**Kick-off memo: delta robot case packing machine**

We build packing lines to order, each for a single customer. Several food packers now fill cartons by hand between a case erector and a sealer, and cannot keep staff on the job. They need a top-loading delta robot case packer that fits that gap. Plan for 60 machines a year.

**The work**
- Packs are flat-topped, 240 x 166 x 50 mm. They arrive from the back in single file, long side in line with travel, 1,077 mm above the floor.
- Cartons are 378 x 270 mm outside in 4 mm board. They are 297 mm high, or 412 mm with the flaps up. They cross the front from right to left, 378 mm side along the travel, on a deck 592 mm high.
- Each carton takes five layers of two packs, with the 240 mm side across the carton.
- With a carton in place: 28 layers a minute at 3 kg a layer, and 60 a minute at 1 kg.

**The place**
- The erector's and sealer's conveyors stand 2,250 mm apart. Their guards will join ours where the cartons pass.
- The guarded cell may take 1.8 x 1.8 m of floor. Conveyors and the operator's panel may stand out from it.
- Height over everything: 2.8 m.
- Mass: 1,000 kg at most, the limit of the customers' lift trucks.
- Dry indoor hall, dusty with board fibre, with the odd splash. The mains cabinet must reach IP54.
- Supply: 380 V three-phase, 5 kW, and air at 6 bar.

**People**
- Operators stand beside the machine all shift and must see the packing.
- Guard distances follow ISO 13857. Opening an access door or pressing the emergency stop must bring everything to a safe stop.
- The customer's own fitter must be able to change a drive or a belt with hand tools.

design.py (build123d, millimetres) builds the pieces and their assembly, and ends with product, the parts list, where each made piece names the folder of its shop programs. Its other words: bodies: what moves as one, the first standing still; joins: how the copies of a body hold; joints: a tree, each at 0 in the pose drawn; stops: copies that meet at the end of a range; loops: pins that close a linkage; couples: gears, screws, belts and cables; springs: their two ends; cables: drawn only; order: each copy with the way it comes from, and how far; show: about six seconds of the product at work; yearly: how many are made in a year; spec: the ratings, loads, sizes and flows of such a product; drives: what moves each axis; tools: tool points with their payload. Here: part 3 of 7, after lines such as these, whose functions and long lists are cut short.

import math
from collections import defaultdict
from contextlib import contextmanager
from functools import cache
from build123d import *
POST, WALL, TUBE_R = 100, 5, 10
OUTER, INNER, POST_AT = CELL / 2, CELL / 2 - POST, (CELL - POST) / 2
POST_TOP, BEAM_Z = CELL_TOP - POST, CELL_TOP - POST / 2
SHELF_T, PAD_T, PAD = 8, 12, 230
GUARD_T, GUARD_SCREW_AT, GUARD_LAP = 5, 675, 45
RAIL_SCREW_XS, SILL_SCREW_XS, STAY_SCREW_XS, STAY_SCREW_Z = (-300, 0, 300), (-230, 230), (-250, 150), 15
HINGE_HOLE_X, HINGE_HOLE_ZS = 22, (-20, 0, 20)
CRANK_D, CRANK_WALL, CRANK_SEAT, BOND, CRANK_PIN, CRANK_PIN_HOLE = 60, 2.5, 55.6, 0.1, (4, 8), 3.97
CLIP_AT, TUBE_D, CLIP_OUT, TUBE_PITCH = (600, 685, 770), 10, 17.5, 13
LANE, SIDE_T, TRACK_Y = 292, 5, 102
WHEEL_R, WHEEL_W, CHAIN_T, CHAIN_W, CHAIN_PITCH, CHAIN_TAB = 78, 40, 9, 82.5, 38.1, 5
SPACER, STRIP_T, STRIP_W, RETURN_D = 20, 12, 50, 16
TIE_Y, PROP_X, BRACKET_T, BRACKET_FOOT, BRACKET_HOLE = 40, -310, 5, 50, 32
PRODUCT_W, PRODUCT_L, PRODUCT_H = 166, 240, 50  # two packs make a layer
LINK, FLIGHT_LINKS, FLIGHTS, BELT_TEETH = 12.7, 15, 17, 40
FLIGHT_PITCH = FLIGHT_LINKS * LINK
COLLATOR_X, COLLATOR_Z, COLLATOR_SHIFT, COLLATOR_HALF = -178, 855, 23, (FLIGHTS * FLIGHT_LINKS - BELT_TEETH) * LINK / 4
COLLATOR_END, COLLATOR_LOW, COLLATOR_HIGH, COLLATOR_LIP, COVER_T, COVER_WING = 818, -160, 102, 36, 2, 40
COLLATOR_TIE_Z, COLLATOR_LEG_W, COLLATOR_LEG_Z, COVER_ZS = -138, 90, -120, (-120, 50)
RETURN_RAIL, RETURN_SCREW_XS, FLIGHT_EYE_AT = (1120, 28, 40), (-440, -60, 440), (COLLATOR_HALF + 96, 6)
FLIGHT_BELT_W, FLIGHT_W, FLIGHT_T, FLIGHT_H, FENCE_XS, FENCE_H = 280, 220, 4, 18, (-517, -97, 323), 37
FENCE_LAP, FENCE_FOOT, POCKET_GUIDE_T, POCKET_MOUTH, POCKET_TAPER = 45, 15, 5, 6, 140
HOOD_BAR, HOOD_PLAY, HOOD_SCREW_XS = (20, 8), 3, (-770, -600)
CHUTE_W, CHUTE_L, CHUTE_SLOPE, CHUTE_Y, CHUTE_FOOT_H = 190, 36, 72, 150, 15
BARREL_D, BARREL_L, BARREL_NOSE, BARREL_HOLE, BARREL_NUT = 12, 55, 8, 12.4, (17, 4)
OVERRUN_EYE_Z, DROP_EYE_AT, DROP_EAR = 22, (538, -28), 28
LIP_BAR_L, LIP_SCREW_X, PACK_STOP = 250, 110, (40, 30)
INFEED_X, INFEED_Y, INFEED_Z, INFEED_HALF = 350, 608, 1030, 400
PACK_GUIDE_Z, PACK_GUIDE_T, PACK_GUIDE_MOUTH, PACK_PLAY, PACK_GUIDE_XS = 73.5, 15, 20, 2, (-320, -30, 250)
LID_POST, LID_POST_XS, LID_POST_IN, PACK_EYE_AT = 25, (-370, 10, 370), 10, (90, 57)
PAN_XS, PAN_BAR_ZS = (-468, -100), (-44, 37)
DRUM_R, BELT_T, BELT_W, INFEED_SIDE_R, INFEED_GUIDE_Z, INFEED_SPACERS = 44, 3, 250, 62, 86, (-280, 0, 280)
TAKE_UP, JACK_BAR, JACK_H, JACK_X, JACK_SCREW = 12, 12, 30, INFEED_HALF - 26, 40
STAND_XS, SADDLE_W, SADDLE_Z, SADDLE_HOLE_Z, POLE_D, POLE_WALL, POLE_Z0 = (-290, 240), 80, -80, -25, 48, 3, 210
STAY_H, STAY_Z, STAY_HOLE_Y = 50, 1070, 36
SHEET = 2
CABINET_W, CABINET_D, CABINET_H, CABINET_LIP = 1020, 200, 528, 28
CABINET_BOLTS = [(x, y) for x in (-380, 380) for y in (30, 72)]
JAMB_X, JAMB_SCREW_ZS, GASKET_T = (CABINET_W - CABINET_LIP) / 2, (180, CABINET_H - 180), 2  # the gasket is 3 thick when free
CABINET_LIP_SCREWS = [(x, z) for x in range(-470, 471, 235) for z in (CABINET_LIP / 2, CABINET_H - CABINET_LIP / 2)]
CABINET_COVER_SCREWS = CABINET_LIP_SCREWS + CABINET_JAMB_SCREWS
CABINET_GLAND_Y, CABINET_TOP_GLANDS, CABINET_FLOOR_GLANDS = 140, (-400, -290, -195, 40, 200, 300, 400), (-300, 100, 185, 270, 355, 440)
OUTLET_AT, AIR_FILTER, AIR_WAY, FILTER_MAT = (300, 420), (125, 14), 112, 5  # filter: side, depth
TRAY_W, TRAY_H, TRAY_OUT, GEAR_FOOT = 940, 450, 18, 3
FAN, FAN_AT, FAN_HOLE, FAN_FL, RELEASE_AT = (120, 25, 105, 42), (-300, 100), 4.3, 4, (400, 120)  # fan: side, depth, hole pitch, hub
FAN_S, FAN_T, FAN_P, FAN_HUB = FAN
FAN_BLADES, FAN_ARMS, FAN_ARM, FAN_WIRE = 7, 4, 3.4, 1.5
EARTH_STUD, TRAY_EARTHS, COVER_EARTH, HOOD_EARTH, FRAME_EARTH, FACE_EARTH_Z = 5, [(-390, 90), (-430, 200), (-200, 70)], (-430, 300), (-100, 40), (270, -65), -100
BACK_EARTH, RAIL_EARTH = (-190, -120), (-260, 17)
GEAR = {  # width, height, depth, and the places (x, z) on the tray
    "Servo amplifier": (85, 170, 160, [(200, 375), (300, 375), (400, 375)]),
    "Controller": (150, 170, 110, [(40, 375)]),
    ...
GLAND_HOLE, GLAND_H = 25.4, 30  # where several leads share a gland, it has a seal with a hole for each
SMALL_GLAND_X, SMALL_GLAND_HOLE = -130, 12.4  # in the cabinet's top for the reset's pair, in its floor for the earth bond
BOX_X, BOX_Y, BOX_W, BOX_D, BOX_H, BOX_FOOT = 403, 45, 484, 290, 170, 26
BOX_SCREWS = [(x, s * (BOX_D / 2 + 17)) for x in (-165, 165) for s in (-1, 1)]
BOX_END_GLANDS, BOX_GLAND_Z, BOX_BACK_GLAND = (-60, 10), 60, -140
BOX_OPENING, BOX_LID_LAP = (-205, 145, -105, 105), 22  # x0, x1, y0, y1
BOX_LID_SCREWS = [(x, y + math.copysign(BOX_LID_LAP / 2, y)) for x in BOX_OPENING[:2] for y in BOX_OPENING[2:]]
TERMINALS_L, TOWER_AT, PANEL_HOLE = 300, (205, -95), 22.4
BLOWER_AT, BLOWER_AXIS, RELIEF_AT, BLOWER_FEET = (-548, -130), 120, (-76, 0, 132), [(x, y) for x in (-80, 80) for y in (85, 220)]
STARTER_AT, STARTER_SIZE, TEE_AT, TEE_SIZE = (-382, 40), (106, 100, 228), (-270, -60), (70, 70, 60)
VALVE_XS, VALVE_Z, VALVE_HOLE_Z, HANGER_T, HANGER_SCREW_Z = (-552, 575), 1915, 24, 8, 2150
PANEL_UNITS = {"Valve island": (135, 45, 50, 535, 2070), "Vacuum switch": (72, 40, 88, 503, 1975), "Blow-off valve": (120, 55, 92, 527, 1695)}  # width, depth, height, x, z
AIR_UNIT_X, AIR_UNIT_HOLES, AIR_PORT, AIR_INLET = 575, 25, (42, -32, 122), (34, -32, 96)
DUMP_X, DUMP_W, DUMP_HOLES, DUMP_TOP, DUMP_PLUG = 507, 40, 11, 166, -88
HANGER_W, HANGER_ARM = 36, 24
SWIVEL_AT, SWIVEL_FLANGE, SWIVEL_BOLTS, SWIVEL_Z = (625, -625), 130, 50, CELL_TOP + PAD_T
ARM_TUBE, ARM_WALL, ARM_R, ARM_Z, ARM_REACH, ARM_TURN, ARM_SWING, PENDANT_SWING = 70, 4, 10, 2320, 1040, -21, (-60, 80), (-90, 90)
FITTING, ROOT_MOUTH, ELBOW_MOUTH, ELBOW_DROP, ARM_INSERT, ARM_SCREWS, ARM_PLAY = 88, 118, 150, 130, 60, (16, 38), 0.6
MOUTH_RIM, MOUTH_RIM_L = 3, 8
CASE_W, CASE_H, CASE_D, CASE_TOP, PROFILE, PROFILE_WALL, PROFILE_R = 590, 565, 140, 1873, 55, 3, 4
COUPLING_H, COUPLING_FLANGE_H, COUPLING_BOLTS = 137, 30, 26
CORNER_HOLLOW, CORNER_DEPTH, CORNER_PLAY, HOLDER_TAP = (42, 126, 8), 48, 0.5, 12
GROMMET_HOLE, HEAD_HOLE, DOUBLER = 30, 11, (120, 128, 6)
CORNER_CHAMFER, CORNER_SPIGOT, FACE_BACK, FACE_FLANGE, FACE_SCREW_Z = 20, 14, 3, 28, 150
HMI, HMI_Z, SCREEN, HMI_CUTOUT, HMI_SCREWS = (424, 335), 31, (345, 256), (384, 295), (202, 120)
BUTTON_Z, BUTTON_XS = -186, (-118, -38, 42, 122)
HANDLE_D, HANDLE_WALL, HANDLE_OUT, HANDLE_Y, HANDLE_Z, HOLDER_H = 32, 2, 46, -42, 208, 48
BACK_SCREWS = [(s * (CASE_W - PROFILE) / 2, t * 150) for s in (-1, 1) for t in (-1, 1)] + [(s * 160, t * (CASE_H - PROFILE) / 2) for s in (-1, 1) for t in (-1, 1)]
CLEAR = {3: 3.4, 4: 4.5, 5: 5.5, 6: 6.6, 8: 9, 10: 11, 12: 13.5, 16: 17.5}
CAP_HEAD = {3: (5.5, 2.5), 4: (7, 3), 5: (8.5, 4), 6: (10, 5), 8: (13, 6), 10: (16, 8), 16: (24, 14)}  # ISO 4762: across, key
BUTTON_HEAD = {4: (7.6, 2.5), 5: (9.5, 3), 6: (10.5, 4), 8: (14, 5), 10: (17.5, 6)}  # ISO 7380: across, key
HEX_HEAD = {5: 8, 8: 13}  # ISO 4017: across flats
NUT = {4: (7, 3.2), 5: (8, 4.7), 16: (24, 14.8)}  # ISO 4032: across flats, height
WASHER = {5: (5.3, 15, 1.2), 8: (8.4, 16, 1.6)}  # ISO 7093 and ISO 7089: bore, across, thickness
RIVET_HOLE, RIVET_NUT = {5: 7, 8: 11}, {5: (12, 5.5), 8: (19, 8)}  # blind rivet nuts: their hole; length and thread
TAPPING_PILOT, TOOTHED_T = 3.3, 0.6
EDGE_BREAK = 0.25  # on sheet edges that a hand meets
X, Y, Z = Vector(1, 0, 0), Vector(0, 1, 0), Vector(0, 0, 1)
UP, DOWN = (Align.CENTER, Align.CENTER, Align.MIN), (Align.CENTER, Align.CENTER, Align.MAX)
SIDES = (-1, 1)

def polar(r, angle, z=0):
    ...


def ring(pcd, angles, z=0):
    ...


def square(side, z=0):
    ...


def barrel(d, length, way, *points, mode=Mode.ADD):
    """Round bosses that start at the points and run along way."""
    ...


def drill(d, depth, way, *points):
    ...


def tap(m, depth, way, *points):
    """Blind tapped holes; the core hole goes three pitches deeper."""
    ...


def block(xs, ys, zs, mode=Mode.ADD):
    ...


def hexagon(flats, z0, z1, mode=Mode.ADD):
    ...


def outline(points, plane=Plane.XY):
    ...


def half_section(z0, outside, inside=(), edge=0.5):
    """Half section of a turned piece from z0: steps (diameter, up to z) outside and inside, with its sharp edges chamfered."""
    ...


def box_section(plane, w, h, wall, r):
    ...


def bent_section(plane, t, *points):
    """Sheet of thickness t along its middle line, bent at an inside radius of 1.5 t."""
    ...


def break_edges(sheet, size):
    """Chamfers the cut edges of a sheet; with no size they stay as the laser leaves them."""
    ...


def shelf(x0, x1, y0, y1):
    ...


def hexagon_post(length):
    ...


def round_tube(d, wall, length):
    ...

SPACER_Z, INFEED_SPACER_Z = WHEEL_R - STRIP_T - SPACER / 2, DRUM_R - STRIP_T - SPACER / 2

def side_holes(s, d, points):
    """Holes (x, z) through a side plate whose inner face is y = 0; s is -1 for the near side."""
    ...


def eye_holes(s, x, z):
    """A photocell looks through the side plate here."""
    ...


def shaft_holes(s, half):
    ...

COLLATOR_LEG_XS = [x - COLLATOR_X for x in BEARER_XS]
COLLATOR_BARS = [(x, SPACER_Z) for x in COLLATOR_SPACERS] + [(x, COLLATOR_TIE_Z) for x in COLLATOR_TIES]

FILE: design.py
COVER_HOLE_X, FENCE_Y = COLLATOR_END - COVER_WING / 2, COLLATOR_LIP - 10
COVER_HOLES = [(COLLATOR_SHIFT + s * COVER_HOLE_X, z) for s in SIDES for z in COVER_ZS]
RETURN_RAIL_Z = COLLATOR_TIE_Z + (SPACER + RETURN_RAIL[2]) / 2
LOAD_X = INFEED_X - COLLATOR_X  # the middle of the pocket that is being filled
PICK_POCKETS = (2, 3)  # counted on from that one
OVERRUN_X = LOAD_X - (PICK_POCKETS[1] + 1) * FLIGHT_PITCH
HOOD_XS = (COLLATOR_SHIFT - COLLATOR_END, GUARD_T - OUTER - COLLATOR_X)  # from the sides' ends to inside the guard
HOOD_END = HOOD_XS[0] - 2.5 * COVER_T - HOOD_PLAY
HOOD_SCREWS = [(x, s * (LANE / 2 + FENCE_Y)) for x in HOOD_SCREW_XS for s in SIDES]


def collator_side(s):
    mid, top = s * SIDE_T / 2, COLLATOR_HIGH - SIDE_T / 2
    with BuildPart() as side:
        extrude(bent_section(Plane.YZ.offset(COLLATOR_SHIFT), SIDE_T, (mid, COLLATOR_LOW), (mid, top), (s * COLLATOR_LIP, top)), COLLATOR_END, both=True)
        shaft_holes(s, COLLATOR_HALF)
        with BuildSketch(Plane.XZ):
            with Locations((COLLATOR_HALF, 0)):
                SlotCenterToCenter(30, CLEAR[10])  # takes up the belt
            with Locations(*[(x, t * 33) for x in (COLLATOR_HALF - 20, 130 - COLLATOR_HALF) for t in SIDES]):
                SlotCenterToCenter(50, 7)
        extrude(amount=SIDE_T, both=True, mode=Mode.SUBTRACT)
        side_holes(s, 13, [(COLLATOR_HALF - 115, t * 33) for t in SIDES])
        side_holes(s, CLEAR[8], COLLATOR_BARS + [(COLLATOR_HALF + 15, t * 60) for t in SIDES])
        side_holes(s, CLEAR[6], [(x, RETURN_RAIL_Z) for x in RETURN_SCREW_XS])
        side_holes(s, 5, [(x + t * 18, COLLATOR_LEG_Z) for x in COLLATOR_LEG_XS for t in SIDES])
        side_holes(s, 5, COVER_HOLES)
        drill(5, SIDE_T, -Z, *[(x, s * FENCE_Y, COLLATOR_HIGH) for x in (*HOOD_SCREW_XS, *FENCE_XS, LOAD_X - LIP_SCREW_X, LOAD_X + LIP_SCREW_X)])
        if s > 0:
            eye_holes(s, *FLIGHT_EYE_AT)
    return side.part


def make_collator_front_side():
    return collator_side(-1)


def make_collator_back_side():
    return collator_side(1)


def make_collator_cover():
    y, x = LANE / 2 + SIDE_T + COVER_T / 2, COLLATOR_END + 2 * COVER_T
    with BuildPart() as cover:
        extrude(bent_section(Plane.XY.offset(COLLATOR_LOW), COVER_T, (COLLATOR_END - COVER_WING, -y), (x, -y), (x, y), (COLLATOR_END - COVER_WING, y)), COLLATOR_HIGH - COLLATOR_LOW - 2.5 * SIDE_T - 1, dir=Z)
        drill(CLEAR[5], 2 * y + COVER_T, Y, *[(COVER_HOLE_X, -y - COVER_T / 2, z) for z in COVER_ZS])
    return cover.part


def make_collator_hood(edge=EDGE_BREAK):
    """With its pan it shuts in the part of the belt that runs outside the guard."""
    x, top = HOOD_END - SHEET / 2, COLLATOR_HIGH + HOOD_BAR[1] + SHEET / 2
    with BuildPart() as hood:
        extrude(bent_section(Plane.XZ, SHEET, (HOOD_XS[1], top), (x, top), (x, COLLATOR_LOW - SHEET)), LANE / 2 + COLLATOR_LIP, both=True)
        break_edges(hood.part, edge)
        drill(CLEAR[5], SHEET, Z, *[(*p, top - SHEET / 2) for p in HOOD_SCREWS])
    return hood.part


def make_hood_pan(edge=EDGE_BREAK):
    with BuildPart() as pan:
        block((HOOD_END, HOOD_XS[1]), [s * (LANE / 2 + COLLATOR_LIP) for s in SIDES], (COLLATOR_LOW - SHEET, COLLATOR_LOW))
        break_edges(pan.part, edge)
    return pan.part


def make_hood_bar():
    """It lifts the hood 6 clear of the flights, and closes its side."""
    with BuildPart() as bar:
        block(HOOD_XS, (-HOOD_BAR[0] / 2, HOOD_BAR[0] / 2), (0, HOOD_BAR[1]))
        drill(CLEAR[5], HOOD_BAR[1], Z, *[(x, 0, 0) for x in HOOD_SCREW_XS])
    return bar.part


def make_pocket_guide():
    """y = 0 lies over the side plate's inner face; as the belt steps on, two of them draw each pack to the lane's middle, within 2."""
    start, end, edge = FENCE_XS[0] - FENCE_LAP, LOAD_X - LIP_BAR_L / 2 - 3, PACK_PLAY - (LANE - PRODUCT_L) / 2
    with BuildPart() as guide:
        with BuildSketch() as plan:
            Polygon((start, edge), (end - POCKET_TAPER, edge), (end, POCKET_MOUTH), (end, COLLATOR_LIP), (start, COLLATOR_LIP), align=None)
            fillet(plan.vertices(), 5)
        extrude(amount=POCKET_GUIDE_T / 2, both=True)
        drill(CLEAR[5], POCKET_GUIDE_T, Z, *[(x, FENCE_Y, -POCKET_GUIDE_T / 2) for x in FENCE_XS])
    return guide.part


def make_fence():
    y = FENCE_Y - FENCE_FOOT
    with BuildPart() as fence:
        extrude(bent_section(Plane.YZ.offset(FENCE_XS[0] - FENCE_LAP), SHEET, (y, FENCE_H), (y, SHEET / 2), (COLLATOR_LIP, SHEET / 2)), FENCE_XS[-1] - FENCE_XS[0] + 2 * FENCE_LAP, dir=X)
        drill(CLEAR[5], SHEET, Z, *[(x, FENCE_Y, 0) for x in FENCE_XS])
        drill(BARREL_HOLE, SHEET, Y, (OVERRUN_X, y - SHEET / 2, OVERRUN_EYE_Z))
    return fence.part


def belt_loop(half, r, t, width):
    with BuildPart() as belt:
        with BuildSketch(Plane.XZ):
            SlotCenterToCenter(2 * half, 2 * (r + t))
            SlotCenterToCenter(2 * half, 2 * r, mode=Mode.SUBTRACT)
        extrude(amount=width / 2, both=True)
    return belt.part


def make_flight_belt():
    """Flights on two neighbouring rows part each pocket from the next."""
    pitch_r = BELT_TEETH * LINK / math.tau
    with BuildSketch(Plane.XZ) as view:
        SlotCenterToCenter(2 * COLLATOR_HALF, 2 * pitch_r)
    path = view.sketch.faces()[0].outer_wire()
    first = path.param_at_point((LOAD_X - FLIGHT_PITCH / 2, 0, pitch_r))
    roots = [path @ ((first + (k + s / 2 / FLIGHT_LINKS) / FLIGHTS) % 1) for k in range(FLIGHTS) for s in SIDES]
    axes = [X * max(-COLLATOR_HALF, min(COLLATOR_HALF, root.X)) for root in roots]
    with BuildPart() as belt:
        add(belt_loop(COLLATOR_HALF, WHEEL_R, CHAIN_T, FLIGHT_BELT_W))
        with Locations(*[Plane(axis, x_dir=Y, z_dir=root - axis).offset(WHEEL_R + CHAIN_T - 1) for root, axis in zip(roots, axes)]):
            Box(FLIGHT_W, FLIGHT_T, FLIGHT_H, align=UP)
    return belt.part


def make_return_rail():
    """It carries the edge of the belt's slack side, beside the flights, and keeps these off the tie bars."""
    length, width, height = RETURN_RAIL
    with BuildPart() as rail:
        with BuildSketch(Plane.XZ):
            RectangleRounded(length, height, 15)
        extrude(amount=width)
        tap(6, 18, -Y, *[(x, 0, 0) for x in RETURN_SCREW_XS])
        drill(CLEAR[6], 3, -Y, *[(COLLATOR_LEG_XS[0] + s * 18, 0, t * (RETURN_RAIL_Z - COLLATOR_LEG_Z)) for s in SIDES for t in SIDES])  # room for the tips of a leg's screws
    return rail.part


CHUTE = Plane((0, CHUTE_Y, GUARD_T), x_dir=X, z_dir=Z.rotate(Axis.X, CHUTE_SLOPE))  # its sliding face, over the collator's lip


def make_chute():
    """It closes the gap under the infeed's nose, and is too steep for a pack's tail to rest on."""
    with BuildPart() as chute:
        block((-CHUTE_W / 2, CHUTE_W / 2), (0, CHUTE_L), (-GUARD_T, 0))
    return chute.part


def chute_foot_section():
    slope, back = math.radians(CHUTE_SLOPE), LANE / 2 + COLLATOR_LIP
    toe = CHUTE_Y + GUARD_T * math.tan(slope / 2)
    return [(toe + 1 / math.tan(slope), 0), (back, 0), (back, CHUTE_FOOT_H), *[(toe + z / math.tan(slope), z) for z in (CHUTE_FOOT_H, 1)]]


def make_chute_foot():
    with BuildPart() as foot:
        extrude(outline(chute_foot_section(), Plane.YZ), LIP_BAR_L / 2, both=True)
        drill(CLEAR[5], CHUTE_FOOT_H, Z, *[(s * LIP_SCREW_X, LANE / 2 + FENCE_Y) for s in SIDES])
    return foot.part


def make_pack_stop():
    width, height = PACK_STOP
    with BuildPart() as stop:
        block((-LIP_BAR_L / 2, LIP_BAR_L / 2), (-FLIGHT_BELT_W / 2 - width, -FLIGHT_BELT_W / 2), (0, height))
        drill(CLEAR[5], height, Z, *[(s * LIP_SCREW_X, -LANE / 2 - FENCE_Y) for s in SIDES])
    return stop.part


# ================================================================ infeed belt
STAY_Y = OUTER + GUARD_T
STAY_HOLES = [(INFEED_Y - STAY_Y - STAY_HOLE_Y, STAY_Z - INFEED_Z + t * 12) for t in SIDES]
PAN_BARS = [(PAN_XS[0] + SHEET + RETURN_D / 2, z) for z in PAN_BAR_ZS]
LID_POSTS = [(x, s * (LANE / 2 - LID_POST_IN)) for x in LID_POST_XS for s in SIDES]


def infeed_side(s, edge):
    with BuildPart() as side:
        with BuildSketch(Plane.XZ):
            SlotCenterToCenter(2 * INFEED_HALF, 2 * INFEED_SIDE_R)
            with Locations((0, INFEED_GUIDE_Z / 2)):
                RectangleRounded(2 * INFEED_HALF, INFEED_GUIDE_Z, 15)
            with Locations((PAN_XS[0], -INFEED_SIDE_R)):  # closes the pan's side
                RectangleRounded(-PAN_XS[0], INFEED_SIDE_R + INFEED_GUIDE_Z, 5, align=Align.MIN)
            if s > 0:
                with Locations(((INFEED_HALF + DROP_EYE_AT[0]) / 2, DROP_EYE_AT[1])):
                    SlotCenterToCenter(DROP_EYE_AT[0] - INFEED_HALF, DROP_EAR)
            with Locations((INFEED_HALF, 0)):
                SlotCenterToCenter(TAKE_UP, CLEAR[10], mode=Mode.SUBTRACT)
        extrude(amount=SIDE_T, dir=Y * s)
        break_edges(side.part, edge)
        shaft_holes(s, INFEED_HALF)
        side_holes(s, CLEAR[8], [(x, INFEED_SPACER_Z) for x in INFEED_SPACERS])
        side_holes(s, 5, [(x + t * 18, SADDLE_HOLE_Z) for x in STAND_XS for t in SIDES] + (STAY_HOLES if s < 0 else []))
        side_holes(s, CLEAR[6], PAN_BARS)
        side_holes(s, CLEAR[5], [(x, PACK_GUIDE_Z) for x in PACK_GUIDE_XS])
        if s > 0:
            eye_holes(s, *PACK_EYE_AT)
            side_holes(s, BARREL_HOLE, [DROP_EYE_AT])
    return side.part


def make_infeed_left_side(edge=EDGE_BREAK):
    return infeed_side(-1, edge)


def make_infeed_right_side(edge=EDGE_BREAK):
    return infeed_side(1, edge)


def make_jack_block():
    """Its screw pushes one end of the nose axle, to tension and track the belt."""
    with BuildPart() as jack:
        Box(JACK_BAR, JACK_BAR, JACK_H)
        drill(5, JACK_BAR, X, (-JACK_BAR / 2, 0, 0))
    return jack.part


def make_infeed_belt():
    return belt_loop(INFEED_HALF, DRUM_R, BELT_T, BELT_W)


def make_infeed_pan(edge=EDGE_BREAK):
    """It shuts the drive pulley's nip off from below and behind."""
    x, z = PAN_XS[0] + SHEET / 2, SHEET / 2 - INFEED_SIDE_R
    with BuildPart() as pan:
        extrude(bent_section(Plane.XZ, SHEET, (x, DRUM_R + 1), (x, z), (PAN_XS[1], z)), LANE / 2 - 1, both=True)
        break_edges(pan.part, edge)
    return pan.part


def make_pack_guide():
    """y = 0 lies against the side plate; two of them narrow the lane to a pocket's width."""
    width = (LANE - PRODUCT_W) / 2 - PACK_PLAY
    with BuildPart() as guide:
        with BuildSketch() as plan:
            Polygon((-INFEED_HALF, 0), (-INFEED_HALF, -PACK_GUIDE_MOUTH), (0, -width), (INFEED_HALF, -width), (INFEED_HALF, 0), align=None)
            fillet(plan.vertices(), 5)
        extrude(amount=PACK_GUIDE_T / 2, both=True)
        tap(5, 13, -Y, *[(x, 0, 0) for x in PACK_GUIDE_XS])
        drill(5, PACK_GUIDE_T, Z, *[(x, -LID_POST_IN, -PACK_GUIDE_T / 2) for x in LID_POST_XS])
    return guide.part


def make_lid_post():
    return hexagon_post(LID_POST)


def make_infeed_lid():
    """With the belt and the guides it makes a tunnel longer than an arm."""
    with BuildPart() as lid:
        extrude(shelf(PAN_XS[0], INFEED_HALF, -LANE / 2 - SIDE_T, LANE / 2 + SIDE_T), GUARD_T)
        drill(CLEAR[5], GUARD_T, Z, *LID_POSTS)
    return lid.part


def make_saddle():
    y = LANE / 2 + SIDE_T + BRACKET_T / 2
    with BuildPart() as saddle:
        extrude(bent_section(Plane.YZ, BRACKET_T, (-y, SADDLE_HOLE_Z + 14), (-y, SADDLE_Z), (y, SADDLE_Z), (y, SADDLE_HOLE_Z + 14)), SADDLE_W / 2, both=True)
        drill(CLEAR[5], 2 * y + BRACKET_T, Y, *[(s * 18, -y - BRACKET_T / 2, SADDLE_HOLE_Z) for s in SIDES])
    return saddle.part


def make_pole():
    return round_tube(POLE_D, POLE_WALL, INFEED_Z + SADDLE_Z - BRACKET_T / 2 - POLE_Z0)


def make_bipod():
    with BuildPart() as base:
        with BuildSketch(Plane.XZ):
            with BuildLine():
                Polyline((150, 60), (178, 60), (182, 150), (165, 250), (40, 310), (-40, 310), (-165, 250), (-182, 150), (-178, 60), (-150, 60))
                ThreePointArc((-150, 60), (0, 180), (150, 60))
            make_face()
        extrude(amount=24, both=True)
        barrel(84, 145, Z, (0, 0, 185))
        barrel(14, 55, Z, *[(s * 164, 0, 8) for s in SIDES])
        with Locations(*[(s * 164, 0, 0) for s in SIDES]):
            Cone(25, 10, 14, align=UP)
        drill(POLE_D, 130, Z, (0, 0, POLE_Z0))
    return base.part


def make_infeed_stay(edge=EDGE_BREAK):
    x, y = INFEED_X - LANE / 2 - SIDE_T - BRACKET_T / 2, STAY_Y + BRACKET_T / 2
    with BuildPart() as stay:
        extrude(bent_section(Plane.XY, BRACKET_T, (TUBE_R - OUTER, y), (x, y), (x, STAY_Y + STAY_HOLE_Y + 18)), STAY_H / 2, both=True)
        break_edges(stay.part, edge)
        drill(CLEAR[5], BRACKET_T, Y, *[(s * HINGE_HOLE_X - POST_AT, STAY_Y, 0) for s in SIDES], *[(at, STAY_Y, t * STAY_SCREW_Z) for at in STAY_SCREW_XS for t in SIDES])
        drill(CLEAR[5], BRACKET_T, X, *[(x - BRACKET_T / 2, STAY_Y + STAY_HOLE_Y, t * 12) for t in SIDES])
    return stay.part


def make_stay_spacer():
    with BuildPart() as spacer:
        with BuildSketch():
            RectangleRounded(POST - 2 * TUBE_R, STAY_H, 5)
        extrude(amount=GUARD_T)
        drill(CLEAR[5], GUARD_T, Z, *[(s * HINGE_HOLE_X, 0) for s in SIDES])
    return spacer.part

# ================================================================ control cabinet and roof box
FILTER_BOLTS = [(x + p.X, z + p.Y) for x, z in (FAN_AT, OUTLET_AT) for p in square(FAN_P)]


def gear_screws(name):
    w, h, d, places = GEAR[name]
    return [(x, SHEET + TRAY_OUT, z + s * (h / 2 + 8)) for x, z in places for s in SIDES]


def make_cabinet_shell():
    near, far, top = SHEET / 2, CABINET_D - SHEET / 2, CABINET_H - SHEET / 2
    with BuildPart() as shell:
        extrude(bent_section(Plane.YZ, SHEET, (far, CABINET_LIP), (far, near), (near, near), (near, top), (far, top), (far, CABINET_H - CABINET_LIP)), CABINET_W / 2, both=True)
        drill(CLEAR[8], SHEET, Z, *CABINET_BOLTS)
        drill(GLAND_HOLE, SHEET, Z, *[(x, CABINET_GLAND_Y, 0) for x in CABINET_FLOOR_GLANDS], *[(x, CABINET_GLAND_Y, CABINET_H - SHEET) for x in CABINET_TOP_GLANDS])
        drill(SMALL_GLAND_HOLE, CABINET_H, Z, (SMALL_GLAND_X, CABINET_GLAND_Y, 0))
        drill(RIVET_HOLE[5], SHEET, -Y, *[(x, CABINET_D, z) for x, z in CABINET_LIP_SCREWS])
    return shell.part


def make_cabinet_end():
    with BuildPart() as end:
        with BuildSketch(Plane.YZ):
            with Locations((SHEET, SHEET)):  # it is tacked into the shell's lower front corner, and has play to the others
                RectangleRounded(CABINET_D - 2 * SHEET - 0.5, CABINET_H - 2 * SHEET - 0.5, 1.5 * SHEET, align=Align.MIN)
            with Locations((CABINET_D - SHEET, CABINET_H / 2)):  # the jamb lies on this edge
                Rectangle(SHEET, CABINET_H - 2 * CABINET_LIP - 2, align=(Align.MAX, Align.CENTER))
        extrude(amount=SHEET / 2, both=True)
    return end.part


def make_cabinet_jamb():
    """Welded onto an end, between the shell's lips, it makes their face a closed frame for the gasket."""
    with BuildPart() as jamb:
        block((-CABINET_LIP / 2, CABINET_LIP / 2), (-SHEET, 0), (CABINET_LIP, CABINET_H - CABINET_LIP))
        drill(RIVET_HOLE[5], SHEET, -Y, *[(0, 0, z) for z in JAMB_SCREW_ZS])
    return jamb.part


def make_cabinet_gasket():
    with BuildPart() as gasket:
        with BuildSketch(Plane.XZ):
            with Locations((0, CABINET_H / 2)):
                RectangleRounded(CABINET_W, CABINET_H, 4)
                RectangleRounded(CABINET_W - 2 * CABINET_LIP, CABINET_H - 2 * CABINET_LIP, 4, mode=Mode.SUBTRACT)
        extrude(amount=-GASKET_T)
        drill(CLEAR[5], GASKET_T, Y, *[(x, 0, z) for x, z in CABINET_COVER_SCREWS])
    return gasket.part


def make_filter_louvre():
    """y points up, z away from the cabinet; the slats shed splashes."""
    side, depth = AIR_FILTER
    with BuildPart() as louvre:
        with BuildSketch():
            RectangleRounded(side, side, 6)
        extrude(amount=depth)
        drill(AIR_WAY, FILTER_MAT, Z, (0, 0, 0))
        for y in range(-28, 43, 10):
            extrude(outline([(y, FILTER_MAT), (y + 7, FILTER_MAT), (y - 7, depth), (y - 14, depth)], Plane.YZ), 42, both=True, mode=Mode.SUBTRACT)
        drill(CLEAR[4], depth, Z, *square(FAN_P))
    return louvre.part


def make_filter_mat():
    with BuildPart() as mat:
        barrel(AIR_WAY, FILTER_MAT, Z, (0, 0, 0))
    return mat.part


def make_cabinet_cover(edge=EDGE_BREAK):
    with BuildPart() as cover:
        with BuildSketch(Plane.XZ):
            with Locations((0, CABINET_H / 2)):
                RectangleRounded(CABINET_W, CABINET_H, 4)
        extrude(amount=-SHEET)
        break_edges(cover.part, edge)
        for d, points in ((AIR_WAY - 4, (FAN_AT, OUTLET_AT)), (CLEAR[5], CABINET_COVER_SCREWS), (CLEAR[4], FILTER_BOLTS), (EARTH_STUD, [COVER_EARTH]), (PANEL_HOLE, [RELEASE_AT])):
            drill(d, SHEET, Y, *[(x, 0, z) for x, z in points])
    return cover.part


def make_fan_frame(fan):
    side, depth, pitch, hub = fan
    bore = side - 4.4
    with BuildPart() as frame:
        with BuildSketch(Plane.XY, Plane.XY.offset(depth - FAN_FL)):
            RectangleRounded(side, side, (side - pitch) * 0.42)
        extrude(amount=FAN_FL)
        with Locations((0, 0, depth / 2)):
            Cylinder(side / 2 - 0.2, depth)
            Cylinder(bore / 2, depth, mode=Mode.SUBTRACT)
        with Locations((0, 0, FAN_ARM / 2)):
            Cylinder(hub / 2, FAN_ARM)  # motor's base, with the circuit board inside
        reach = (bore + 1 - hub) / 2 + 1
        for k in range(FAN_ARMS):
            with Locations(Location((0, 0, 0), (0, 0, 360 / FAN_ARMS * k - 90)) * Location((hub / 2 - 1 + reach / 2, 0, FAN_ARM / 2))):
                Box(reach, 2 * FAN_WIRE + 1.4, FAN_ARM)
        with Locations(*[(x, y, depth / 2) for x in (-pitch / 2, pitch / 2) for y in (-pitch / 2, pitch / 2)]):
            Cylinder(FAN_HOLE / 2, depth, mode=Mode.SUBTRACT)
        with Locations((0, -hub / 2 + 1 - side / 2, FAN_WIRE / 2)):
            Box(2 * FAN_WIRE + 0.1, side, FAN_WIRE + 0.1, mode=Mode.SUBTRACT)  # the leads' channel, out through the flange
    return frame.part


def make_fan_rotor(fan):
    side, depth, _, hub = fan
    low, high = FAN_ARM + 0.4, depth - 0.5
    tall, tip = high - low - 0.8, 0.488 * side - 2.3
    with BuildPart() as blade:
        for r, lean in ((hub / 2 - 0.6, 48), (tip + 2, 28)):
            c, s = math.cos(math.radians(lean)), math.sin(math.radians(lean))
            half = tall / s / 2 * 0.94
            with BuildSketch(Plane((r, 0, (low + high) / 2), (0, c, s), (1, 0, 0))):
                with BuildLine():
                    ThreePointArc((-half, 0), (0, half * 0.14 + 0.5 + side / 150), (half, 0))
                    ThreePointArc((half, 0), (0, half * 0.14), (-half, 0))
                make_face()
        loft()
        with Locations((0, 0, (low + high) / 2)):
            Cylinder(tip, high - low, mode=Mode.INTERSECT)
    with BuildPart() as rotor:
        with Locations((0, 0, (low + high) / 2)):
            Cylinder(hub / 2, high - low)
        fillet(rotor.edges().group_by(Axis.Z)[-1], hub * 0.04)
        for k in range(FAN_BLADES):
            add(blade.part.rotate(Axis.Z, 360 / FAN_BLADES * k))
    return rotor.part


def make_fan_leads():
    start, end = -FAN_HUB / 2 + 0.9, -FAN_S / 2 - 12
    with BuildPart() as leads:
        with Locations(*[Location((x, (start + end) / 2, FAN_WIRE / 2), (90, 0, 0)) for x in (-FAN_WIRE / 2, FAN_WIRE / 2)]):
            Cylinder(FAN_WIRE / 2 - 0.02, start - end)
    return leads.part


def make_gear_tray():
    x, y = (TRAY_W - SHEET) / 2, TRAY_OUT + SHEET / 2
    with BuildPart() as tray:
        extrude(bent_section(Plane.XY.offset(CABINET_H / 2), SHEET, (-x, SHEET), (-x, y), (x, y), (x, SHEET)), TRAY_H / 2, both=True)
        drill(TAPPING_PILOT, SHEET, -Y, *[p for name in GEAR for p in gear_screws(name)])
        drill(EARTH_STUD, SHEET, Y, *[(x, TRAY_OUT, z) for x, z in TRAY_EARTHS])
    return tray.part


def make_gear(name):
    """A unit of the cabinet, with a foot and a row of terminals at both top and bottom."""
    w, h, d, places = GEAR[name]
    with BuildPart() as unit:
        block((-w / 2, w / 2), (0, d - 10), (-h / 2, h / 2))
        block((-w / 2, w / 2), (0, GEAR_FOOT), (-h / 2 - 14, h / 2 + 14))
        block((3 - w / 2, w / 2 - 3), (0, d), (-h / 2 + 6, -h / 2 + 26))
        block((3 - w / 2, w / 2 - 3), (0, d), (h / 2 - 26, h / 2 - 6))
        drill(CLEAR[4], GEAR_FOOT, Y, *[(0, 0, s * (h / 2 + 8)) for s in SIDES])
    return unit.part


def make_box_hood(edge=EDGE_BREAK):
    y, top = (BOX_D - SHEET) / 2, BOX_H - SHEET / 2
    with BuildPart() as hood:
        extrude(bent_section(Plane.YZ, SHEET, (-BOX_D / 2 - BOX_FOOT, SHEET / 2), (-y, SHEET / 2), (-y, top), (y, top), (y, SHEET / 2), (BOX_D / 2 + BOX_FOOT, SHEET / 2)), BOX_W / 2, both=True)
        extrude(Pos(0, 0, BOX_H) * shelf(*BOX_OPENING), -SHEET, mode=Mode.SUBTRACT)
        break_edges(hood.part, edge)
        drill(CLEAR[5], SHEET, Z, *BOX_SCREWS)
        drill(PANEL_HOLE, SHEET, -Z, (*TOWER_AT, BOX_H))
        drill(GLAND_HOLE, SHEET, -Y, (BOX_BACK_GLAND, BOX_D / 2, BOX_GLAND_Z))
        drill(RIVET_HOLE[5], SHEET, -Z, *[(*p, BOX_H) for p in BOX_LID_SCREWS])
        drill(11, SHEET, Y, *[(x, -BOX_D / 2, BOX_H - 44) for x in (-102, -70)])  # vents
        drill(EARTH_STUD, SHEET, Y, (HOOD_EARTH[0], -BOX_D / 2, HOOD_EARTH[1]))
    return hood.part


def make_box_lid(edge=EDGE_BREAK):
    with BuildPart() as lid:
        extrude(shelf(*[edge + s * BOX_LID_LAP for edge, s in zip(BOX_OPENING, SIDES * 2)]), SHEET)
        break_edges(lid.part, edge)
        drill(CLEAR[5], SHEET, Z, *BOX_LID_SCREWS)
    return lid.part


def box_end(glands=()):
    with BuildPart() as end:
        with BuildSketch(Plane.YZ):
            with Locations((0, (BOX_H - SHEET) / 2)):
                RectangleRounded(BOX_D - 2 * SHEET - 0.5, BOX_H - SHEET - 0.2, 1.5 * SHEET)
        extrude(amount=SHEET / 2, both=True)
        for y in glands:
            drill(GLAND_HOLE, SHEET, X, (-SHEET / 2, y, BOX_GLAND_Z))
    return end.part


def make_box_end():
    return box_end()


def make_box_gland_end():
    return box_end(BOX_END_GLANDS)


def make_terminal_strip():
    with BuildPart() as strip:
        block((-TERMINALS_L / 2 - 15, TERMINALS_L / 2 + 15), (-17.5, 17.5), (0, GEAR_FOOT))
        with Locations((0, 0, GEAR_FOOT)):
            with GridLocations(12, 0, TERMINALS_L // 12, 1):
                Box(11, 50, 44, align=UP)
        drill(CLEAR[4], GEAR_FOOT, Z, *[(s * (TERMINALS_L / 2 + 8), 0, 0) for s in SIDES])
    return strip.part


def make_gland():
    with BuildPart() as gland:
        revolve(half_section(-12, [(25, 0), (28, GLAND_H)], edge=1.5), Axis.Z)
        hexagon(30, 0, 7)
        drill(17, GLAND_H + 12, Z, (0, 0, -12))
    return gland.part


def thin_nut(d, flats, height):
    with BuildPart() as nut:
        hexagon(flats, 0, height)
        drill(d, height, Z, (0, 0, 0))
    return nut.part


def make_gland_nut():
    return thin_nut(25, 30, 3.5)


def make_small_gland():
    with BuildPart() as gland:
        revolve(half_section(-8, [(12, 0), (14, 22)], edge=1), Axis.Z)
        hexagon(15, 0, 5)
        drill(6.5, 30, Z, (0, 0, -8))
    return gland.part


def make_small_gland_nut():
    return thin_nut(12, 15, 3)


def make_panel_nut():
    return thin_nut(22, 26, 2.5)


def make_earth_lug():
    with BuildPart() as lug:
        barrel(10, 1, Z, (0, 0, 0))
        block((0, 18), (-2.5, 2.5), (0, 1))
        block((9, 18), (-2.5, 2.5), (0, 5))
        drill(5.3, 1, Z, (0, 0, 0))
    return lug.part


def make_earth_stud():
    with BuildPart() as stud:
        barrel(EARTH_STUD, 12, Z, (0, 0, 0))
        chamfer(stud.faces().sort_by(Axis.Z)[-1].edges(), 0.6)
    return stud.part


def make_tower_base():
    with BuildPart() as tower:
        revolve(half_section(-10, [(22, 0), (46, 14), (40, 35), (16, 140), (44, 150)], edge=1.5), Axis.Z)
    return tower.part


def make_tower_lens():
    with BuildPart() as lens:
        revolve(half_section(0, [(45, 35)], [(16, 35)], 1.5), Axis.Z)
    return lens.part


# ================================================================ vacuum and air
FILTER_AT, FILTER_D, FILTER_Z = (52, 70), 92, (222, 317)
BLOWER_D, BLOWER_L = 130, 450


def make_blower():
    with BuildPart() as blower:
        barrel(176, 62, Y, (0, 0, BLOWER_AXIS))
        fillet(blower.edges().filter_by(GeomType.CIRCLE), 20)
        drill(104, 14, Y, (0, 0, BLOWER_AXIS))
        barrel(60, 14, Y, (0, 3, BLOWER_AXIS))
        with Locations(Plane((0, 0, BLOWER_AXIS), z_dir=Y)):
            with Locations((0, 0, 10)):
                with PolarLocations(41, 12):
                    Box(26, 3, 10)  # ribs
            Torus(60, 3, mode=Mode.SUBTRACT)
        barrel(24, 20, Y, RELIEF_AT)
        barrel(14, 16, Y, *[(p.X, 23, BLOWER_AXIS + p.Y) for p in ring(178, range(0, 360, 60))])
        barrel(BLOWER_D, BLOWER_L - 80, Y, (0, 60, BLOWER_AXIS))
        barrel(BLOWER_D + 8, 50, Y, (0, BLOWER_L - 50, BLOWER_AXIS))
        barrel(58, 170, Y, *[(s * 38, 50, 32) for s in SIDES])  # silencers
        block((-20, 20), (70, 200), (0, BLOWER_AXIS))
        block((-95, 95), (45, 235), (0, 4))
        barrel(38, FILTER_Z[0] - BLOWER_AXIS, Z, (*FILTER_AT, BLOWER_AXIS))
        drill(CLEAR[8], 4, Z, *BLOWER_FEET)
        drill(20, 6, Y, RELIEF_AT)
    return blower.part


def make_blower_filter():
    with BuildPart() as can:
        revolve(half_section(FILTER_Z[0], [(52, FILTER_Z[0] + 16), (FILTER_D - 8, FILTER_Z[1] - 16), (FILTER_D, FILTER_Z[1])], edge=4), Axis.Z)
        barrel(36, FILTER_D / 2 + 14, X, (0, 0, FILTER_Z[1] - 38))
        with Locations((0, 0, FILTER_Z[1] - 26)):
            with PolarLocations(FILTER_D / 2 - 2, 3, 60):
                Box(10, 10, 40)  # the lid's clips
    return can.part


def make_blower_relief():
    with BuildPart() as valve:
        revolve(half_section(-6, [(20, 10), (34, 36)], edge=1.5), Axis.Z)
    return valve.part


def make_starter():
    w, d, h = STARTER_SIZE
    with BuildPart() as case:
        Box(w, d, h, align=UP)
        fillet(case.edges().filter_by(Axis.Y).group_by(Axis.Z)[-1], 6)
        block((-20, 20), (-d / 2 - 20, d / 2 + 20), (0, 4))
        drill(CLEAR[6], 4, Z, *[(0, s * (d / 2 + 10), 0) for s in SIDES])
    return case.part


def make_vacuum_tee():
    w, d, h = TEE_SIZE
    with BuildPart() as tee:
        Box(w, d, h, align=UP)
        block((-w / 2 - 20, 0), (-30, 30), (0, 4))
        barrel(36, 25, Z, (0, 0, h))
        barrel(20, 20, -Y, *[(s * 17, -d / 2, 20) for s in SIDES])
        drill(CLEAR[6], 4, Z, *[(-w / 2 - 10, s * 20, 0) for s in SIDES])
    return tee.part


def make_vacuum_valve():
    with BuildPart() as valve:
        block((-27, 27), (0, 48), (-36, 36))
        chamfer(valve.edges().filter_by(Axis.Z), 4)
        barrel(20, 22, Z, (0, 25, 36))
        barrel(12.6, 14, -Z, *[(k * TUBE_PITCH, 25, -36) for k in (-1, 0, 1)])
        drill(5, 12, Y, *[(0, 0, s * VALVE_HOLE_Z) for s in SIDES])
    return valve.part


def unit_screws(name):
    w, d, h, x, z = PANEL_UNITS[name]
    return [(x + s * (w / 2 - 14), z) for s in SIDES]


def make_panel_unit(name):
    w, d, h, x, z = PANEL_UNITS[name]
    with BuildPart() as unit:
        block((-w / 2, w / 2), (8 - d, 0), (-h / 2, h / 2))
        chamfer(unit.edges().filter_by(Axis.Y), 4)
        with GridLocations(22, 0, int(w // 24), 1):
            with Locations((0, 4 - d, 0)):
                Box(18, 8, h - 16)
        drill(5, 12, -Y, *[(px - x, 0, 0) for px, _ in unit_screws(name)])
    return unit.part


def valve_hanger(x, units=()):
    low = min([VALVE_Z - 40] + [PANEL_UNITS[name][4] - 20 for name in units])
    with BuildPart() as plate:
        with BuildSketch(Plane.XZ):
            with Locations((x, (low + HANGER_SCREW_Z + 38) / 2)):
                RectangleRounded(HANGER_W, HANGER_SCREW_Z + 38 - low, 4)
            if not units:  # it passes beside the valve's hose
                with Locations((x - HANGER_ARM, (low + HANGER_SCREW_Z + 38) / 2)):
                    RectangleRounded(HANGER_W, HANGER_SCREW_Z + 38 - low, 4)
                with Locations((x + HANGER_W / 2, (VALVE_Z + HANGER_SCREW_Z) / 2)):
                    RectangleRounded(2 * HANGER_W, HANGER_SCREW_Z - VALVE_Z - 80, 6, mode=Mode.SUBTRACT)
            else:
                with Locations((VALVE_XS[1] - 45, (low + POST_TOP) / 2)):
                    RectangleRounded(140, POST_TOP - low + 2, 8)
                with Locations((VALVE_XS[1] - 110, 1838)):
                    RectangleRounded(90, 180, 10, mode=Mode.SUBTRACT)
        extrude(amount=-HANGER_T)
        drill(CLEAR[5], HANGER_T, Y, *[(x, 0, HANGER_SCREW_Z + s * VALVE_HOLE_Z) for s in SIDES])
        drill(CLEAR[5], HANGER_T, Y, *[(x, 0, VALVE_Z + s * VALVE_HOLE_Z) for s in SIDES], *[(px, 0, z) for name in units for px, z in unit_screws(name)])
    return plate.part


def make_valve_hanger():
    return valve_hanger(VALVE_XS[0])


def make_valve_panel():
    return valve_hanger(VALVE_XS[1], PANEL_UNITS)


def make_air_unit():
    with BuildPart() as unit:
        block((-36, 36), (-4, 0), (-14, 150))
        block((-27, 27), (-58, 0), (95, 150))
        barrel(42, 65, -Z, (0, -32, 95))
        barrel(34, 40, Z, (0, -32, 150))
        barrel(44, 18, -Y, (0, -58, 122))
        barrel(18, 2 * AIR_PORT[0], -X, AIR_PORT)  # G1/2 in and out
        barrel(14, AIR_PORT[2] - AIR_INLET[2], Z, AIR_INLET)
        drill(CLEAR[5], 4, -Y, *[(s * AIR_UNIT_HOLES, 0, 0) for s in SIDES])
    return unit.part


def make_dump_valve():
    """Its inlet joins the regulator's outlet; without current it shuts that off and empties all that lies behind it."""
    half, (_, y, z) = DUMP_W / 2, AIR_PORT
    with BuildPart() as valve:
        block((-half, half), (-4, 0), (-14, 150))
        block((-half, half), (-58, 0), (95, 150))
        barrel(18, AIR_UNIT_X - AIR_PORT[0] - DUMP_X, X, (0, y, z))
        barrel(14, DUMP_TOP - z, Z, (0, y, z))
        barrel(24, 70, -Z, (0, y, z))  # silencer
        block((-11, 11), (DUMP_PLUG, y), (z - 22, z + 22))  # two solenoids
        drill(CLEAR[5], 4, -Y, *[(s * DUMP_HOLES, 0, 0) for s in SIDES])
    return valve.part


# ================================================================ swing arm
SWIVEL_NECK, SWIVEL_PIN_R = 33, 41.5


def swivel_track(z, swing):
    """The arc in which the other half's pin runs; its ends are the swivel's stops."""
    with BuildSketch(Plane.XY.offset(z)) as track:
        with BuildLine():
            arc = CenterArc((0, 0), SWIVEL_PIN_R, swing[0], swing[1] - swing[0])
        SlotArc(arc.edge(), 5.06)
    return track.sketch


def tube_mouth(plane):
    """A socket for the arm's tube, going in against the plane's normal, with two screws that draw the tube to the side of its x."""
    with BuildSketch(plane) as rim:
        RectangleRounded(FITTING + 2 * MOUTH_RIM, FITTING + 2 * MOUTH_RIM, 12)
    extrude(rim.sketch, -MOUTH_RIM_L)
    with BuildSketch(plane) as mouth:
        with Locations((-ARM_PLAY / 2, 0)):
            RectangleRounded(ARM_TUBE + ARM_PLAY, ARM_TUBE + ARM_PLAY, ARM_R)
    extrude(mouth.sketch, -ARM_INSERT, mode=Mode.SUBTRACT)
    drill(CLEAR[8], FITTING, plane.x_dir, *[plane.origin - plane.z_dir * depth for depth in ARM_SCREWS])


def make_swivel_base():
    with BuildPart() as base:
        with BuildSketch(Plane.XY.rotated((0, 0, -ARM_TURN))):
            RectangleRounded(SWIVEL_FLANGE, SWIVEL_FLANGE, 14)
        extrude(amount=PAD_T)
        revolve(half_section(0, [(98, SWIVEL_NECK), (70, SWIVEL_NECK + 28)], edge=1), Axis.Z)
        drill(44, 70, Z, (0, 0, 0))
        drill(CLEAR[8], PAD_T, Z, *[p.rotate(Axis.Z, -ARM_TURN) for p in square(2 * SWIVEL_BOLTS)])
        extrude(swivel_track(SWIVEL_NECK, ARM_SWING), -6, mode=Mode.SUBTRACT)
    return base.part


def fitting_body(corners, knee):
    with BuildPart() as body:
        with BuildSketch(Plane.XZ) as view:
            Polygon(*corners, align=None)
            fillet(view.sketch_local.vertices().sort_by_distance(corners[0])[0], knee)
        extrude(amount=FITTING / 2, both=True)
        fillet([e for e in body.edges() if abs(abs(e.center().Y) - FITTING / 2) < 0.01], 8)
    return body.part


def make_swivel_elbow():
    half, foot = FITTING / 2, SWIVEL_Z + SWIVEL_NECK - ARM_Z
    with BuildPart() as elbow:
        add(fitting_body([(-half - 3, half), (-half - 3, -half), (ROOT_MOUTH, -half), (ROOT_MOUTH, half)], 62))
        barrel(98, 50, Z, (0, 0, foot))
        barrel(5, 5, -Z, (SWIVEL_PIN_R, 0, foot))
        drill(70.1, 28.2, Z, (0, 0, foot))
        drill(44, 15 - foot, Z, (0, 0, foot))
        drill(44, ROOT_MOUTH + 10, X, (-10, 0, -3))
        tube_mouth(Plane((ROOT_MOUTH, 0, 0), x_dir=-Z, z_dir=X))
    return elbow.part


def make_arm_elbow():
    half = FITTING / 2
    with BuildPart() as elbow:
        add(fitting_body([(half, half), (-ELBOW_MOUTH, half), (-ELBOW_MOUTH, -half), (-half, -half), (-half, -ELBOW_DROP), (half, -ELBOW_DROP)], 75))
        drill(44, ELBOW_MOUTH, -X, (0, 0, -6))
        drill(44, ELBOW_DROP, -Z, (-6, 0, 0))
        tube_mouth(Plane((-ELBOW_MOUTH, 0, 0), x_dir=-Z, z_dir=-X))
        tube_mouth(Plane((0, 0, -ELBOW_DROP), x_dir=X, z_dir=-Z))
    return elbow.part


ARM_L, DROP_L = ARM_REACH - ROOT_MOUTH - ELBOW_MOUTH + 2 * ARM_INSERT, ARM_Z - ELBOW_DROP - CASE_TOP - COUPLING_H + 2 * ARM_INSERT


def arm_nuts(length):
    return [(ARM_TUBE / 2, 0, z) for depth in ARM_SCREWS for z in (ARM_INSERT - depth, length - ARM_INSERT + depth)]


def arm_tube(length):
    with BuildPart() as tube:
        extrude(box_section(Plane.XY, ARM_TUBE, ARM_TUBE, ARM_WALL, ARM_R), length)
        drill(RIVET_HOLE[8], ARM_WALL, -X, *arm_nuts(length))
    return tube.part


def make_arm_tube():
    return arm_tube(ARM_L)


def make_drop_tube():
    return arm_tube(DROP_L)


def make_coupling_sleeve():
    with BuildPart() as sleeve:
        with BuildSketch(Plane.XY.offset(COUPLING_FLANGE_H + 8)):
            RectangleRounded(FITTING, FITTING, 18)
        extrude(amount=COUPLING_H - COUPLING_FLANGE_H - 8)
        barrel(108, 10, Z, (0, 0, COUPLING_FLANGE_H))
        barrel(5, 5, -Z, polar(SWIVEL_PIN_R, -ARM_TURN, COUPLING_FLANGE_H))
        drill(70.1, 16.1, Z, (0, 0, COUPLING_FLANGE_H))
        drill(78.1, 6.2, Z, (0, 0, COUPLING_FLANGE_H + 16))
        drill(44, COUPLING_H, Z, (0, 0, 0))
        tube_mouth(Plane((0, 0, COUPLING_H), x_dir=X, z_dir=Z))
    return sleeve.part


def make_coupling_flange():
    with BuildPart() as flange:
        revolve(half_section(0, [(108, COUPLING_FLANGE_H), (70, COUPLING_FLANGE_H + 16), (78, COUPLING_FLANGE_H + 22)], [(40, COUPLING_FLANGE_H + 22)], 1), Axis.Z)
        drill(6, 14, Z, *square(2 * COUPLING_BOLTS))
        extrude(swivel_track(COUPLING_FLANGE_H, PENDANT_SWING), -6, mode=Mode.SUBTRACT)
    return flange.part


# ================================================================ pendant, about the middle of its case
OPENING_W, OPENING_H = CASE_W - 2 * PROFILE, CASE_H - 2 * PROFILE
FACE_Y, FACE_SCREW_Y, HOLDER_SCREW_Y = FACE_BACK - CASE_D / 2, FACE_BACK + 17 - CASE_D / 2, HANDLE_Y + 30


CORNER_PLUG = (PROFILE - 2 * PROFILE_WALL - 2 * CORNER_PLAY, CASE_D - 2 * PROFILE_WALL - 2 * CORNER_PLAY, 2)


def case_rail(hung):
    with BuildPart() as rail:
        extrude(box_section(Plane.YZ, CASE_D, PROFILE, PROFILE_WALL, PROFILE_R), OPENING_W / 2, both=True)
        drill(RIVET_HOLE[5], PROFILE_WALL, -Y, *[(x, CASE_D / 2, 0) for x, z in BACK_SCREWS if z > OPENING_H / 2])
        if hung:
            drill(CLEAR[6], PROFILE, Z, *square(2 * COUPLING_BOLTS, -PROFILE / 2))
            drill(HEAD_HOLE, PROFILE_WALL, Z, *square(2 * COUPLING_BOLTS, -PROFILE / 2))
            drill(GROMMET_HOLE, PROFILE, Z, (0, 0, -PROFILE / 2))
    return rail.part


def make_case_top():
    return case_rail(True)


def make_case_doubler():
    """Inside the top rail, it carries the coupling's screws out to the side walls."""
    with BuildPart() as plate:
        with BuildSketch():
            RectangleRounded(*DOUBLER[:2], 6)
        extrude(amount=DOUBLER[2])
        drill(GROMMET_HOLE + 8, DOUBLER[2], Z, (0, 0, 0))  # the grommets above and below keep the cables 7 off its edge
        drill(CLEAR[6], DOUBLER[2], Z, *square(2 * COUPLING_BOLTS))
    return plate.part


def make_case_bottom():
    return case_rail(False)


def make_case_side():
    with BuildPart() as side:
        extrude(box_section(Plane.XY, PROFILE, CASE_D, PROFILE_WALL, PROFILE_R), OPENING_H / 2, both=True)
        drill(RIVET_HOLE[5], PROFILE_WALL, -Y, *[(0, CASE_D / 2, z) for x, z in BACK_SCREWS if x > OPENING_W / 2])
        drill(TAPPING_PILOT, PROFILE_WALL, X, *[(-PROFILE / 2, FACE_SCREW_Y, s * FACE_SCREW_Z) for s in SIDES])
        for d, side_of in ((CLEAR[6], 1), (HEAD_HOLE, -1)):
            drill(d, PROFILE_WALL, X * -side_of, *[(side_of * PROFILE / 2, HOLDER_SCREW_Y, s * HANDLE_Z) for s in SIDES])
    return side.part


def make_case_corner():
    half = PROFILE / 2
    with BuildPart() as corner:
        extrude(outline([(-half, -half), (half, -half), (half, half - CORNER_CHAMFER), (half - CORNER_CHAMFER, half), (-half, half)], Plane.XZ), CASE_D / 2, both=True)
        mouths = [Plane(way * half, x_dir=across, z_dir=way) for way, across in ((-X, Z), (-Z, X))]
        for mouth in mouths:
            with BuildSketch(mouth):
                RectangleRounded(*CORNER_PLUG)
            extrude(amount=CORNER_SPIGOT)
        for mouth in mouths:
            with BuildSketch(mouth.offset(CORNER_SPIGOT)):
                RectangleRounded(*CORNER_HOLLOW)
            extrude(amount=-CORNER_DEPTH, mode=Mode.SUBTRACT)
    return corner.part


def make_case_face():
    x, y = (OPENING_W - SHEET) / 2, FACE_Y + SHEET / 2
    with BuildPart() as face:
        extrude(bent_section(Plane.XY, SHEET, (-x, FACE_Y + FACE_FLANGE), (-x, y), (x, y), (x, FACE_Y + FACE_FLANGE)), OPENING_H / 2 - 0.3, both=True)
        with BuildSketch(Plane.XZ):
            with Locations((0, HMI_Z)):
                RectangleRounded(*HMI_CUTOUT, 2)
        extrude(amount=CASE_D, mode=Mode.SUBTRACT)
        drill(CLEAR[4], SHEET, Y, *[(s * HMI_SCREWS[0], FACE_Y, HMI_Z + t * HMI_SCREWS[1]) for s in SIDES for t in SIDES])
        drill(PANEL_HOLE, SHEET, Y, *[(x, FACE_Y, BUTTON_Z) for x in BUTTON_XS])
        drill(CLEAR[4], OPENING_W, X, *[(-OPENING_W / 2, FACE_SCREW_Y, s * FACE_SCREW_Z) for s in SIDES])
        drill(EARTH_STUD, SHEET, X, (-OPENING_W / 2, FACE_SCREW_Y, FACE_EARTH_Z))
    return face.part


def make_case_back(edge=EDGE_BREAK):
    with BuildPart() as back:
        with BuildSketch(Plane.XZ):
            RectangleRounded(CASE_W - 24, CASE_H - 24, 20)
        extrude(amount=-SHEET)
        break_edges(back.part, edge)
        drill(CLEAR[5], SHEET, Y, *[(x, 0, z) for x, z in BACK_SCREWS])
        drill(EARTH_STUD, SHEET, Y, (BACK_EARTH[0], 0, BACK_EARTH[1]))
    return back.part


def make_handle_holder():
    with BuildPart() as holder:
        with BuildSketch() as plan:
            Polygon((0, HANDLE_Y - 20), (HANDLE_OUT, HANDLE_Y - 20), (HANDLE_OUT, HANDLE_Y + 20), (14, HOLDER_SCREW_Y + 12), (0, HOLDER_SCREW_Y + 12), align=None)
            with Locations((HANDLE_OUT, HANDLE_Y)):
                Circle(20)
            fillet(plan.vertices().sort_by_distance((HANDLE_OUT, HANDLE_Y + 20, 0))[0], 10)
        extrude(amount=HOLDER_H / 2, both=True)
        drill(HANDLE_D + 2 * BOND, HOLDER_H, Z, (HANDLE_OUT, HANDLE_Y, -HOLDER_H / 2))
        tap(6, HOLDER_TAP, X, (0, HOLDER_SCREW_Y, 0))
    return holder.part


def make_handle():
    return round_tube(HANDLE_D, HANDLE_WALL, 2 * HANDLE_Z + HOLDER_H)


def make_handle_plug():
    with BuildPart() as plug:
        revolve(half_section(-12, [(HANDLE_D - 2 * HANDLE_WALL + 0.04, 0), (HANDLE_D, 5)], [(HANDLE_D - 8, 2), (0, 5)], 0.8), Axis.Z)
    return plug.part


def make_panel_body():
    with BuildPart() as panel:
        with BuildSketch():
            RectangleRounded(*HMI, 8)
        extrude(amount=8)
        chamfer(panel.faces().sort_by(Axis.Z)[-1].edges(), 2)
        Box(HMI_CUTOUT[0] - 4, HMI_CUTOUT[1] - 4, 50, align=DOWN)
        block((-SCREEN[0] / 2 - 1.5, SCREEN[0] / 2 + 1.5), (-SCREEN[1] / 2 - 1.5, SCREEN[1] / 2 + 1.5), (3, 8), Mode.SUBTRACT)
        drill(4, 6, Z, *[(s * HMI_SCREWS[0], t * HMI_SCREWS[1], 0) for s in SIDES for t in SIDES])
    return panel.part


def make_panel_tape():
    with BuildPart() as tape:
        with BuildSketch(Plane.XY.offset(3)):
            Rectangle(*SCREEN)
            Rectangle(SCREEN[0] - 16, SCREEN[1] - 16, mode=Mode.SUBTRACT)
        extrude(amount=1)
    return tape.part


def make_panel_glass():
    with BuildPart() as glass:
        block((-SCREEN[0] / 2, SCREEN[0] / 2), (-SCREEN[1] / 2, SCREEN[1] / 2), (4, 6))
    return glass.part


def control_body(w, h, t, rise=0):
    """A 22 mm operator with its face plate and contact block."""
    with BuildPart() as body:
        with BuildSketch():
            with Locations((0, rise)):
                RectangleRounded(w, h, 4)
        extrude(amount=t)
        barrel(22, 12, -Z, (0, 0, 0))
        block((-7.5, 7.5), (-7.5, 7.5), (-50, 0))
    return body.part


def make_switch_plate():
    return control_body(76, 76, 8)


def make_legend_body():
    return control_body(36, 52, 4, 7)


def make_stop_body():
    return control_body(32, 32, 4)


def knob(d, z0, height, bar=0):
    with BuildPart() as head:
        revolve(half_section(z0, [(d, z0 + height)], edge=2), Axis.Z)
        if bar:
            block((-bar / 2, bar / 2), (2 - d / 2, d / 2 - 2), (z0 + 1, z0 + height + 14))
    return head.part


def make_switch_knob():
    return knob(66, 8, 12, 13)


def make_start_button():
    return knob(30, 4, 11)


def make_selector_knob():
    return knob(30, 4, 9, 7)


def make_stop_mushroom():
    with BuildPart() as head:
        revolve(half_section(4, [(26, 20), (44, 36)], edge=3), Axis.Z)
    return head.part


# ================================================================ standard parts
def screw_shank(m, length):
    revolve(half_section(-length, [(m, 0)], edge=0), Axis.Z)


def make_cap_screw(m, length):
    head, key = CAP_HEAD[m]
    with BuildPart() as screw:
        revolve(outline([(0, 0), (head / 2, 0), (head / 2, 0.9 * m), (head / 2 - 0.1 * m, m), (0, m)], Plane.XZ), Axis.Z)
        screw_shank(m, length)
        hexagon(key, 0.45 * m, m, Mode.SUBTRACT)
    return screw.part


def make_button_screw(m, length):
    head, key = BUTTON_HEAD[m]
    with BuildPart() as screw:
        revolve(outline([(0, 0), (head / 2, 0), (head / 2, 0.08 * m), (0.45 * head, 0.22 * m), (0.65 * key, 0.55 * m), (0, 0.55 * m)], Plane.XZ), Axis.Z)
        screw_shank(m, length)
        hexagon(key, 0.15 * m, m, Mode.SUBTRACT)
    return screw.part


def make_security_screw():
    with BuildPart() as screw:
        add(make_button_screw(5, 12))
        barrel(1.2, 2.5, Z, (0, 0, 0))  # the pin keeps a plain key out
    return screw.part


def make_countersunk_screw(m, length):
    with BuildPart() as screw:
        revolve(outline([(0, 0), (1.12 * m, 0), (m / 2, -0.62 * m), (m / 2, -length), (0, -length)], Plane.XZ), Axis.Z)
        hexagon(BUTTON_HEAD[m][1], -0.4 * m, 0, Mode.SUBTRACT)
    return screw.part


def make_hex_screw(m, length):
    with BuildPart() as screw:
        hexagon(HEX_HEAD[m], 0, 3.5 if m == 5 else 0.66 * m)
        screw_shank(m, length)
    return screw.part


def make_set_screw(m, length):
    with BuildPart() as screw:
        screw_shank(m, length)
        hexagon(m / 2, -m / 2, 0, Mode.SUBTRACT)
    return screw.part


def make_nut(m):
    return thin_nut(m, *NUT[m])


def make_washer(m):
    bore, across, t = WASHER[m]
    return round_tube(across, (across - bore) / 2, t)
